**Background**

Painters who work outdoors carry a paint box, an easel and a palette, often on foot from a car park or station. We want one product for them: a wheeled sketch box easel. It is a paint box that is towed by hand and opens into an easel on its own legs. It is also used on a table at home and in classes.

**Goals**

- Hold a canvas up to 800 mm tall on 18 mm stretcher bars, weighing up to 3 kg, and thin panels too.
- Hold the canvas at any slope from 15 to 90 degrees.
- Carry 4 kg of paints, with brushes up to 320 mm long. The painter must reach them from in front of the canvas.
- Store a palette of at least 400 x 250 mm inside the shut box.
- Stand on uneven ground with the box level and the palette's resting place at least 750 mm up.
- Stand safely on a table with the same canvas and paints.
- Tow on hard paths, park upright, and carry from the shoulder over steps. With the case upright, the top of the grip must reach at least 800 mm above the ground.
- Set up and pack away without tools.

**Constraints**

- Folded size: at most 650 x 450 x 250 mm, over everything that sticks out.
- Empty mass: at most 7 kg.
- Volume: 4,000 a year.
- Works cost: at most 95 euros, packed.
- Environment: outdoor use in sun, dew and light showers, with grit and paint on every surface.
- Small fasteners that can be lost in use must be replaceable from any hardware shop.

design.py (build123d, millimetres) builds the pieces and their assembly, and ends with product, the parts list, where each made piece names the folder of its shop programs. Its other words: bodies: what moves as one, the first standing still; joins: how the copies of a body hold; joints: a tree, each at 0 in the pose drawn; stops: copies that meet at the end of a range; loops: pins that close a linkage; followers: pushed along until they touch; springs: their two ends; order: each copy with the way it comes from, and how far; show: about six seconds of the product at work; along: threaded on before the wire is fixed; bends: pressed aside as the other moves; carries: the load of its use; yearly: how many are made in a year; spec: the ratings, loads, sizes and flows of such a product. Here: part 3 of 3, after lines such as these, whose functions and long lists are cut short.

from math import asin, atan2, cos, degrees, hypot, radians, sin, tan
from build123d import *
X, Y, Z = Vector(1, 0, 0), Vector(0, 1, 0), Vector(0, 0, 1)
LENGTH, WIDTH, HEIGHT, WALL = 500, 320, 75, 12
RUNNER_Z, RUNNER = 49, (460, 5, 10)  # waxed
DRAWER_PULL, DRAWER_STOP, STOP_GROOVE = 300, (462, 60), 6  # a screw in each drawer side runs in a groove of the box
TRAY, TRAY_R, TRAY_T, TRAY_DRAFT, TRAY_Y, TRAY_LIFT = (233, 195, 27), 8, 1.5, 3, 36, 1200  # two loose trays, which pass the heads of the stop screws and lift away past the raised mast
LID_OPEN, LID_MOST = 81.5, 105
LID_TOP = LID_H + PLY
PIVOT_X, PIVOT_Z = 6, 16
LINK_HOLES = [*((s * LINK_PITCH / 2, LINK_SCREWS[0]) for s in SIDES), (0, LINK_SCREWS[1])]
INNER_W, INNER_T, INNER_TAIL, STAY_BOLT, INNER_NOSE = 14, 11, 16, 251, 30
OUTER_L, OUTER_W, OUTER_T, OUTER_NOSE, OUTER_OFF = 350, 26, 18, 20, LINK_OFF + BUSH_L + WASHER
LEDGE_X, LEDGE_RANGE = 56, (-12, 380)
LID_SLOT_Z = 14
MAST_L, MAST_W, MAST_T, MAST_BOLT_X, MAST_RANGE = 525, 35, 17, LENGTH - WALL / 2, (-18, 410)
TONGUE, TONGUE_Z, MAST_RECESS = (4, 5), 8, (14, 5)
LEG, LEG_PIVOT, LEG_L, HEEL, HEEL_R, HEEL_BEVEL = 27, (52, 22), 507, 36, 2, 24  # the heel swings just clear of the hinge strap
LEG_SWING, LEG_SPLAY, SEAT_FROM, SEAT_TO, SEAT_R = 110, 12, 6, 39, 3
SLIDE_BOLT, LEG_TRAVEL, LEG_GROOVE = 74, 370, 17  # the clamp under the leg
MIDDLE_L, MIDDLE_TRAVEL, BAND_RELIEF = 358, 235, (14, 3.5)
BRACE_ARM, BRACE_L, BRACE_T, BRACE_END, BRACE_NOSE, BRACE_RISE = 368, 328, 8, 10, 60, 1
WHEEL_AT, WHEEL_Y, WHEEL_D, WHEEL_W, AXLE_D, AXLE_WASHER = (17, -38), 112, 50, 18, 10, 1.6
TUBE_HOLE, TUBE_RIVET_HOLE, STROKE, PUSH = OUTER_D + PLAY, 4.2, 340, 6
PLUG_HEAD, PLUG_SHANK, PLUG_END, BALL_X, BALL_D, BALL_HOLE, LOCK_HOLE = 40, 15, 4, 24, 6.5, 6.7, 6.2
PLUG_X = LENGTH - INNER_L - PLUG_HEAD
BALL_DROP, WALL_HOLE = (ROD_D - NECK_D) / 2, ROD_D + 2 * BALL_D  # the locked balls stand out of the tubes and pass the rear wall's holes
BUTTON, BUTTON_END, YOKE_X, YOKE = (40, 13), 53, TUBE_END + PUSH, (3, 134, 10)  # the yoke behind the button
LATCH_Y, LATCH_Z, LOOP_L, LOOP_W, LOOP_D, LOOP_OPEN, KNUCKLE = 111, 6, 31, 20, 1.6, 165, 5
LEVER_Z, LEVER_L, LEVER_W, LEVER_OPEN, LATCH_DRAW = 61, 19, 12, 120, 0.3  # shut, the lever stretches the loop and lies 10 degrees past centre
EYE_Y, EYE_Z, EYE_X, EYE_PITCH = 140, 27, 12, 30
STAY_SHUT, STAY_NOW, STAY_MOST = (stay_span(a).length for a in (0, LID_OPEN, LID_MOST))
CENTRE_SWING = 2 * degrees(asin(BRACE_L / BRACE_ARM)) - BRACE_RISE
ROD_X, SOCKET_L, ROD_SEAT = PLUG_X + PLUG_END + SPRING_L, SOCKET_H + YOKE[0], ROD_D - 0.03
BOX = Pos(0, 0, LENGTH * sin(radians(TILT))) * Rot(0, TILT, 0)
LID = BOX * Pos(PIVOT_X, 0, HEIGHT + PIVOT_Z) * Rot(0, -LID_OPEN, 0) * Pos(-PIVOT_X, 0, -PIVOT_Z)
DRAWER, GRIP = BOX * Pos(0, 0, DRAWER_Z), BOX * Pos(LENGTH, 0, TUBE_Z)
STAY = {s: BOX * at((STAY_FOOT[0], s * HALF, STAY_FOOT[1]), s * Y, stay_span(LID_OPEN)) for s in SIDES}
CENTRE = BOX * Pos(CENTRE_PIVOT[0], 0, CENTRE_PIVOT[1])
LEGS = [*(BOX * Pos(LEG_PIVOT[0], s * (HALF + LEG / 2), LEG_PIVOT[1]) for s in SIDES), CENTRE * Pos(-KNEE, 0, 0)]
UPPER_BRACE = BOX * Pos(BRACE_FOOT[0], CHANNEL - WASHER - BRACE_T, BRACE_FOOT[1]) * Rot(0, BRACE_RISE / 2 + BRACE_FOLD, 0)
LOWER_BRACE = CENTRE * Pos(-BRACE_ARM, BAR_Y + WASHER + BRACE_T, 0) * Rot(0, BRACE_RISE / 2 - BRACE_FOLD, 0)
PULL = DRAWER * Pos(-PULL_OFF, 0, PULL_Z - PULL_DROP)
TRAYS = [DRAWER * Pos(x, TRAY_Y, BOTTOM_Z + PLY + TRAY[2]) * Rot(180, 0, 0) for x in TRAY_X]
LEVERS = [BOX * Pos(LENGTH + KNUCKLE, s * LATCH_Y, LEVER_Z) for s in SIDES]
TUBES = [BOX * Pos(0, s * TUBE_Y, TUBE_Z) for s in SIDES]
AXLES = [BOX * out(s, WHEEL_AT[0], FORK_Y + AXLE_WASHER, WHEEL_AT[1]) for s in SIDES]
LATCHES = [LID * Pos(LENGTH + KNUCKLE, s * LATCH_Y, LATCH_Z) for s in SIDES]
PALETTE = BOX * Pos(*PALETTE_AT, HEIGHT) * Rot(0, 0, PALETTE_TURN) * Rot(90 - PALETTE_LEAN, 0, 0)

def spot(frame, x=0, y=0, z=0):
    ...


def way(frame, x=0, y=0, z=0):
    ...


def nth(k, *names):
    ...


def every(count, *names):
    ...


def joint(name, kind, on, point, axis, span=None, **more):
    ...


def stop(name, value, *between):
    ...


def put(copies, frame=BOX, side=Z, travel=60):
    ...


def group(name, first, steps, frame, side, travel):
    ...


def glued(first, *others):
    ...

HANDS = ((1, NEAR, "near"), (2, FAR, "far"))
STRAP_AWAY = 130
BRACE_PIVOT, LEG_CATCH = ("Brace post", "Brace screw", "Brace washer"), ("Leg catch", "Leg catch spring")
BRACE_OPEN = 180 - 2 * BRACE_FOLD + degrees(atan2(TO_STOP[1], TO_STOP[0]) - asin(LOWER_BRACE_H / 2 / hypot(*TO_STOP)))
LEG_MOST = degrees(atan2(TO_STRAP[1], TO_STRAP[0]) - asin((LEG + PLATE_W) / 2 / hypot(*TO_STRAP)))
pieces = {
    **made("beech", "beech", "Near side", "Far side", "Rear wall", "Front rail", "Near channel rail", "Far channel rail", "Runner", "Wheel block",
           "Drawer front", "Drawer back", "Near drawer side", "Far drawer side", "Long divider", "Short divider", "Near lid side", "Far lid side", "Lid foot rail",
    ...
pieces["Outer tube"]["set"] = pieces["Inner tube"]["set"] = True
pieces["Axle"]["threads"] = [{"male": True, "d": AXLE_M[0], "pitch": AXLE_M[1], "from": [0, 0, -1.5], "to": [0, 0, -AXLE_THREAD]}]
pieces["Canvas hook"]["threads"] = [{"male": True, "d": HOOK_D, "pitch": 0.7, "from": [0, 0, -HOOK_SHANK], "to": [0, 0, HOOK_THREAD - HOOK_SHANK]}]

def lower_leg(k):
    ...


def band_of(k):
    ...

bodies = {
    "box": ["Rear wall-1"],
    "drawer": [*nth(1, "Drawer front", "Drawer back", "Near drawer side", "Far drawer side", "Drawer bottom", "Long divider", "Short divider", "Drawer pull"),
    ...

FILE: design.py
joints = [
    joint("palette", "slide", "box", spot(PALETTE), way(BOX, 1, 0.8, 0.5), (0, 500), loose=True),
    joint("strap", "hinge", "box", spot(BOX, LENGTH + EYE_X, 0, EYE_Z), way(BOX, y=1), (0, STRAP_AWAY), slack=True, lifted=True, holds_by="hand"),
    joint("lid", "hinge", "box", spot(LID, PIVOT_X, 0, PIVOT_Z), way(BOX, y=-1), (-LID_OPEN, LID_MOST - LID_OPEN), after={"strap": STRAP_AWAY}, holds_by=["Stay washer-1", "Outer stay-1"]),
    joint("drawer", "slide", "box", spot(BOX, 0, 0, RUNNER_Z), way(BOX, x=-1), (0, DRAWER_PULL), after={"strap": STRAP_AWAY}),
    joint("pull", "hinge", "drawer", spot(PULL), way(BOX, y=1), slack=True, holds_by="hand"),
    joint("front tray", "slide", "drawer", spot(TRAYS[0]), way(BOX, z=1), (0, TRAY_LIFT), loose=True, after={"strap": STRAP_AWAY, "drawer": DRAWER_PULL}),
    joint("rear tray", "slide", "drawer", spot(TRAYS[1]), way(BOX, z=1), (0, TRAY_LIFT), loose=True, after={"strap": STRAP_AWAY}),
    joint("ledge", "slide", "lid", spot(LID, LEDGE_X, 0, LID_SLOT_Z), way(LID, x=1), LEDGE_RANGE, holds_by=["Slide block-1", "Near lid side-1"]),
    joint("mast", "slide", "lid", spot(LID, MAST_BOLT_X, 0, LID_TOP + TONGUE_Z), way(LID, x=1), MAST_RANGE, holds_by=["Mast bolt-1", "Mast-1"]),
    joint("centre leg", "hinge", "box", spot(CENTRE), way(BOX, y=-1), (0, CENTRE_SWING), lifted=True, holds_by=["Near centre bar-1", "Leg block-1"]),
    joint("brace", "hinge", "box", spot(UPPER_BRACE), way(BOX, y=1)),
    joint("brace knee", "hinge", "brace", spot(UPPER_BRACE, BRACE_L), way(BOX, y=-1), (0, BRACE_OPEN), lifted=True, holds_by=["Brace washer-1", "Lower brace-1"]),
    joint("knee", "hinge", "centre leg", spot(LEGS[2]), way(BOX, y=-1), (0, 180), lifted=True, after={"centre leg": CENTRE_SWING}, holds_by=["Near centre bar-1", "Middle leg-1"]),
    joint("centre foot", "slide", "knee", spot(LEGS[2], SLIDE_BOLT), way(BOX, x=1), (0, MIDDLE_TRAVEL), lifted=True, after={"centre leg": CENTRE_SWING, "knee": 180},
          holds_by=["Slide washer-3", "Middle leg-1"]),
    joint("button", "slide", "handle", spot(GRIP, YOKE_X), way(BOX, x=-1), (0, PUSH)),
    joint("handle", "slide", "box", spot(GRIP), way(BOX, x=1), (0, STROKE), lifted=True, after={"button": PUSH}, holds_by=["Lock ball-1", "Outer tube-1"]),
]
stops = [
    stop("lid", -LID_OPEN, "Lid head rail-1", "Rear wall-1"), stop("lid", LID_MOST - LID_OPEN, "Stay bolt-1", "Outer stay-1"),
    stop("drawer", 0, "Drawer back-1", "Rear wall-1"), stop("drawer", DRAWER_PULL, "Drawer stop screw-1", "Near side-1"),
    stop("centre leg", 0, "Leg stud-3", "Leg catch-3"),
    *[stop("ledge", v, "Ledge bolt-1", "Near lid side-1") for v in LEDGE_RANGE],
    *[stop("mast", v, "Mast bolt-1", "Mast-1") for v in MAST_RANGE],
    stop("brace knee", BRACE_OPEN, "Stop plate-2", "Lower brace-1"), stop("knee", 180, "Stop plate-1", "Middle leg-1"),
    *[stop("centre foot", v, "Slide bolt-3", "Middle leg-1") for v in (0, MIDDLE_TRAVEL)],
    stop("handle", 0, "Grip top-1", "Collar-1"), stop("handle", STROKE, "Stop sleeve-1", "Collar-1"),
    stop("button", 0, "Button-1", "Grip top-1"), stop("button", PUSH, "Button-1", "Inner tube-1"),
]
for k, s, hand in HANDS:
    leg = f"{hand.title()} leg-1"
    bodies |= {
        f"{hand} wheel": [f"Wheel-{k}"], f"{hand} ball": [f"Lock ball-{k}"], f"{hand} latch": [f"Latch loop-{k}"], f"{hand} lever": [f"Catch lever-{k}"],
        f"{hand} stay": nth(k, "Inner stay", "Stay bolt", "Stay washer", "Stay nut"), f"{hand} stay head": [*nth(k, "Outer stay", "Stay head screw"), *nth(k + 2, "Pivot bush", "Pivot washer")],
        f"{hand} leg": [f"Leg washer-{k}"], f"{hand} splay": [leg, f"Leg stud-{k}", *band_of(k)], f"{hand} foot": lower_leg(k),
    }
    joints += [
        joint(f"{hand} wheel", "hinge", "box", spot(AXLES[k - 1], z=WHEEL_W / 2), way(BOX, y=1)),
        joint(f"{hand} ball", "slide", "handle", spot(TUBES[k - 1], PLUG_X + BALL_X), way(BOX, z=-1), (0, BALL_DROP)),
        joint(f"{hand} latch", "hinge", "lid", spot(LATCHES[k - 1]), way(BOX, y=1), (0, LOOP_OPEN), holds_by="hand"),
        joint(f"{hand} lever", "hinge", "box", spot(LEVERS[k - 1]), way(BOX, y=-1), (0, LEVER_OPEN), holds_by="hand"),
        joint(f"{hand} stay", "hinge", "box", spot(STAY[s]), way(BOX, y=-1)),
        joint(f"{hand} stay head", "hinge", "lid", spot(STAY[s], STAY_NOW), way(BOX, y=-1)),
        # The leg swings on its bolt, rocks into its seat and is clamped by running the nut down: two hinges, the first with only the washer
        joint(f"{hand} leg", "hinge", "box", spot(LEGS[k - 1]), way(BOX, y=1), (0, LEG_MOST), lifted=True, holds_by=[leg, f"{hand.title()} side-1"]),
        joint(f"{hand} splay", "hinge", f"{hand} leg", spot(LEGS[k - 1], SEAT_FROM, -s * LEG / 2), way(BOX, z=s), (0, LEG_SPLAY), lifted=True,
              after={f"{hand} leg": LEG_SWING}, holds_by=[leg, f"Leg washer-{k}"]),
        joint(f"{hand} foot", "slide", f"{hand} splay", spot(LEGS[k - 1], SLIDE_BOLT), way(BOX, x=1), (0, LEG_TRAVEL), lifted=True, holds_by=[f"Slide washer-{k}", leg]),
    ]
    stops += [stop(f"{hand} leg", 0, *nth(k, "Leg stud", "Leg catch")), stop(f"{hand} leg", LEG_MOST, leg, f"Hinge strap-{k}"),
              stop(f"{hand} splay", LEG_SPLAY, leg, f"{hand.title()} side-1"), *[stop(f"{hand} foot", v, f"Slide bolt-{k}", leg) for v in (0, LEG_TRAVEL)]]

joins = [
    *glued("Rear wall-1", *nth(1, "Near side", "Far side", "Near channel rail", "Far channel rail")),
    *glued("Leg block-1", *nth(1, "Rear wall", "Near channel rail", "Far channel rail")),
    *glued("Front rail-1", *nth(1, "Near side", "Far side", "Near channel rail", "Far channel rail"), *every(2, "Wheel block")),
    *[j for end in ("Drawer front-1", "Drawer back-1") for j in glued(end, *nth(1, "Near drawer side", "Far drawer side", "Drawer bottom", "Long divider"))],
    *glued("Drawer bottom-1", "Long divider-1", "Short divider-1"),
    *[j for end in ("Lid foot rail-1", "Lid head rail-1") for j in glued(end, "Near lid side-1", "Far lid side-1")],
    *glued("Lid panel-1", *nth(1, "Near lid side", "Far lid side", "Lid foot rail", "Lid head rail", "Drawer keeper")),
    *glued("Drawer keeper-1", "Lid head rail-1"), *glued("Lid foot rail-1", *every(2, "Bumper")),
    *glued("Ledge-1", "Near guide-1", "Far guide-1"),
    *[[f"Foot-{k}", lower_leg(k)[0], "glue"] for k in (1, 2, 3)],
]
for k, s, hand in HANDS:
    joins += [*glued(f"Floor-{k}", f"{hand.title()} side-1", f"{hand.title()} channel rail-1", *nth(k, "Wheel block", "Wheel pad")), *glued(f"Runner-{k}", f"{hand.title()} side-1"),
              [*nth(k, "Stop sleeve", "Inner tube"), "glue"], [f"Push rod-{k}", "Button-1", "press"],
              [*nth(k, "Collar", "Outer tube"), "crimp"], [*nth(k, "Lock plug", "Inner tube"), "crimp"]]


def leg_steps(k):
    lower, foot, bolt, washer, nut = lower_leg(k)
    return [put(lower), put(foot, side=X), put(bolt), put(washer, side=-Z), put(nut, side=-Z),
            put(band_of(k)[0]), put(band_of(k)[1], side=-Y), put(band_of(k)[2], side=Y)]


def each_side(*names, frame=BOX, inside=False, travel=60):
    """Puts the copies of these pieces on from both sides."""
    count = {"Hinge screw": 2, "Link screw": len(LINK_HOLES), "Leg catch screw": 2}
    return [put([f"{name}-{(k - 1) * count.get(name, 1) + n + 1}" for n in range(count.get(name, 1))], frame, Y * (-s if inside else s), travel)
            for name in names for k, s, _ in HANDS]


order = [
    {"put": ["Rear wall-1"]},
    put(["Near channel rail-1", "Far channel rail-1"], side=-X),
    *group("front rail", "Front rail-1", [put(nth(3, *LEG_CATCH), side=X), put(["Leg catch screw-5", "Leg catch screw-6"], side=X)], BOX, -X, 60),
    *each_side("Floor", travel=130), put(every(2, "Wheel block")), put(every(2, "Wheel pad"), side=-Z),
    *[step for k, s, hand in HANDS for step in group(f"{hand} side", f"{hand.title()} side-1", [put(f"Runner-{k}", side=-s * Y)], BOX, s * Y, 80)],
    put(every(2, "Wheel bracket"), side=-Z), put(every(4, "Wheel screw"), side=-Z), *each_side("Axle washer", "Wheel", "Axle"), *each_side("Axle nut", inside=True),
    *[put(nth(k, *LEG_CATCH), side=s * Y) for k, s, _ in HANDS], *each_side("Leg catch screw"), *each_side("Stay post", inside=True),
    put(every(2, "Catch", "Catch lever"), side=X), put(every(4, "Catch screw"), side=X), put(every(2, "Strap eye"), side=X), put(every(4, "Eye screw"), side=X),
    *group("centre leg", "Far centre bar-1", [
        put(every(2, "Centre bolt"), side=Y, travel=80),
        put("Brace washer-2", side=Y), *group("brace", "Lower brace-1", [
            *[put(name, side=Y) for name in ("Brace post-2", "Brace washer-1", "Brace screw-3", "Upper brace-1", "Brace post-1")], put("Brace screw-1", side=-Y),
            put("Stop plate-2"), put(every(2, "Stop screw"))], BOX, Y, 60), put("Brace screw-2", side=-Y),
        put("Leg block-1", side=-Y), *group("middle leg", "Middle leg-1", leg_steps(3), BOX, -Y, 80), put("Near centre bar-1", side=-Y), put("Leg stud-3", side=-X),
        put(every(2, "Centre washer"), side=-Y), put("Centre lock nut-1", side=-Y), put("Centre nut-1", side=-Y),
        put("Stop plate-1", side=-Z), put(every(2, "Knee screw"), side=-Z)], BOX, -Z, 80),
    put(every(2, "Block screw"), side=X), put("Brace shim-1"), put("Brace post-3", side=Y, travel=30),
    *group("handle", "Button-1", [
        put(every(2, "Push rod"), side=-X), put(every(2, "Inner tube"), side=-X, travel=520), put(every(2, "Collar"), side=-X, travel=470),
        put(every(2, "Stop sleeve"), side=-X, travel=90), put(every(2, "Lock spring"), side=-X), put(every(2, "Lock plug"), side=-X, travel=80), put(every(2, "Lock ball")),
        put("Grip bottom-1", side=-Z), put("Grip top-1"), put(every(2, "Grip screw"), side=-Z),
        {**put(every(2, "Outer tube"), side=-X, travel=490), "aside": {**dict.fromkeys(every(2, "Lock ball"), way(BOX, z=-BALL_DROP)), **dict.fromkeys(bodies["button"], way(BOX, x=-PUSH))}}], BOX, X, 520),
    put(every(2, "Tube rivet"), side=-Z), *each_side("Leg bolt", inside=True),
    *[step for k, s, hand in HANDS for step in group(f"{hand} leg", f"{hand.title()} leg-1", [put(f"Leg stud-{k}", side=-s * Y), *leg_steps(k)], BOX, s * Y, 60)],
    *each_side("Leg washer", "Leg nut"),
    *group("drawer", "Drawer bottom-1", [
        put("Drawer back-1", side=X), put("Long divider-1", side=-X), put("Drawer front-1", side=-X), put("Near drawer side-1", side=-Y), put("Far drawer side-1", side=Y),
        put("Short divider-1"), put(["Drawer pull-1", "Pull ring-1"], side=-X), put(every(2, "Pull screw"), side=-X)], BOX, -X, 520),
    *each_side("Drawer stop screw", inside=True, travel=30), put(every(2, "Paint tray")), *each_side("Hinge strap", "Hinge screw", "Corner screw"),
    *group("lid", "Lid panel-1", [
        put(["Near lid side-1", "Far lid side-1"], LID, -Z), put(["Lid foot rail-1", "Lid head rail-1"], LID, -Z), put("Drawer keeper-1", LID, -Z),
        put(every(2, "Bumper"), LID, -X), put(every(2, "Latch base", "Latch loop"), LID, X), put(every(4, "Latch screw"), LID, X),
        *group("canvas holder", "Ledge-1", [
            put(every(2, "Ledge bracket"), LID, -Z), put(every(4, "Bracket screw"), LID, -Z), put(["Near guide-1", "Far guide-1"], LID, -Z), put(every(2, "Guide screw"), LID, -Z),
            *group("mast", "Mast-1", [put("Top clamp-1", LID), put(every(2, "Clamp screw"), LID, -Z), put("Canvas hook-3", LID, -X), put("Hook nut-3", LID, X)], LID, X, 560),
            put("Guide tie-1", LID, -Z), put(every(2, "Tie screw"), LID, -Z), put(every(2, "Canvas hook"), LID, X), put(every(2, "Hook nut"), LID, -X)], LID, Z, 80),
        put(every(2, "Slide block"), LID, -Z), *each_side("Ledge bolt", inside=True), *each_side("Ledge nut"),
        put("Mast bolt-1", LID, Z, 80), put("Mast washer-1", LID, -Z), put("Mast nut-1", LID, -Z)], LID, X, 80),
    put(every(2, "Pivot washer"), side=-X), *each_side("Pivot bush", "Lid pivot", "Stay spacer"),
    *[step for k, s, hand in HANDS for step in group(f"{hand} stay", f"Outer stay-{k}", [
        *[put(name, side=-s * Y) for name in (f"Pivot washer-{k + 2}", f"Stay link-{k}", f"Pivot bush-{k + 2}", *nth(k, "Stay head screw", "Inner stay", "Stay bolt"))],
        *[put(name, side=s * Y) for name in nth(k, "Stay washer", "Stay nut")]], BOX, s * Y, 60)],
    put(every(6, "Link spacer"), LID, X), *each_side("Link screw", "Stay foot screw"),
    put(bodies["strap"], side=Z, travel=120), put("Palette-1", PALETTE, Z, 400),
]

product = {
    "name": "Wheeled sketch box easel",
    "yearly": 4000,
    "pieces": pieces, "bodies": bodies, "joins": joins, "joints": joints, "stops": stops, "order": order,
    # Each stay's bolt runs in the outer half's slot, and the inner half's nose in its groove.
    "loops": [*({"between": [f"{hand} stay head", f"{hand} stay"], "type": "slot", "at": spot(STAY[s], x, 0, z), "axis": way(BOX, y=1), "along": way(STAY[s], x=1)}
                for _, s, hand in HANDS for x, z in ((STAY_BOLT, OUTER_T - 2), (STAY_BOLT + INNER_NOSE - INNER_W / 2, INNER_T / 2))),
              {"between": ["brace knee", "centre leg"], "at": spot(LOWER_BRACE), "axis": way(BOX, y=1)}],
    "followers": [{"joint": f"{hand} ball", "between": nth(k, "Lock ball", "Push rod"), "toward": 1} for k, _, hand in HANDS],
    "springs": [{"copy": f"Lock spring-{k}", "from": ["handle", spot(TUBES[k - 1], PLUG_X + PLUG_END)], "to": ["button", spot(TUBES[k - 1], ROD_X)]} for k in (1, 2)],
    "bends": [*(nth(k, "Latch loop", "Catch lever") for k in (1, 2)), *(nth(k, "Leg catch spring", "Leg stud") for k in (1, 2, 3))],
    "carries": [{"on": ["Ledge-1"], "newtons": 30}, {"on": ["Drawer bottom-1"], "newtons": 40}],
    "spec": {"grams": 6300},
    "show": [{"move": {"palette": 500}, "seconds": 0.5},
             {"move": {"near leg": LEG_SWING, "far leg": LEG_SWING, "brace knee": BRACE_OPEN}, "seconds": 1.2},
             {"move": {"near splay": LEG_SPLAY, "far splay": LEG_SPLAY, "near foot": LEG_TRAVEL, "far foot": LEG_TRAVEL, "knee": 180, "strap": STRAP_AWAY}, "seconds": 1.2},
             {"move": {"centre foot": MIDDLE_TRAVEL, "lid": 15, "mast": 350, "ledge": 60, "drawer": DRAWER_PULL, "button": PUSH}, "seconds": 1.5},
             {"move": {"handle": STROKE}, "seconds": 1}],
}
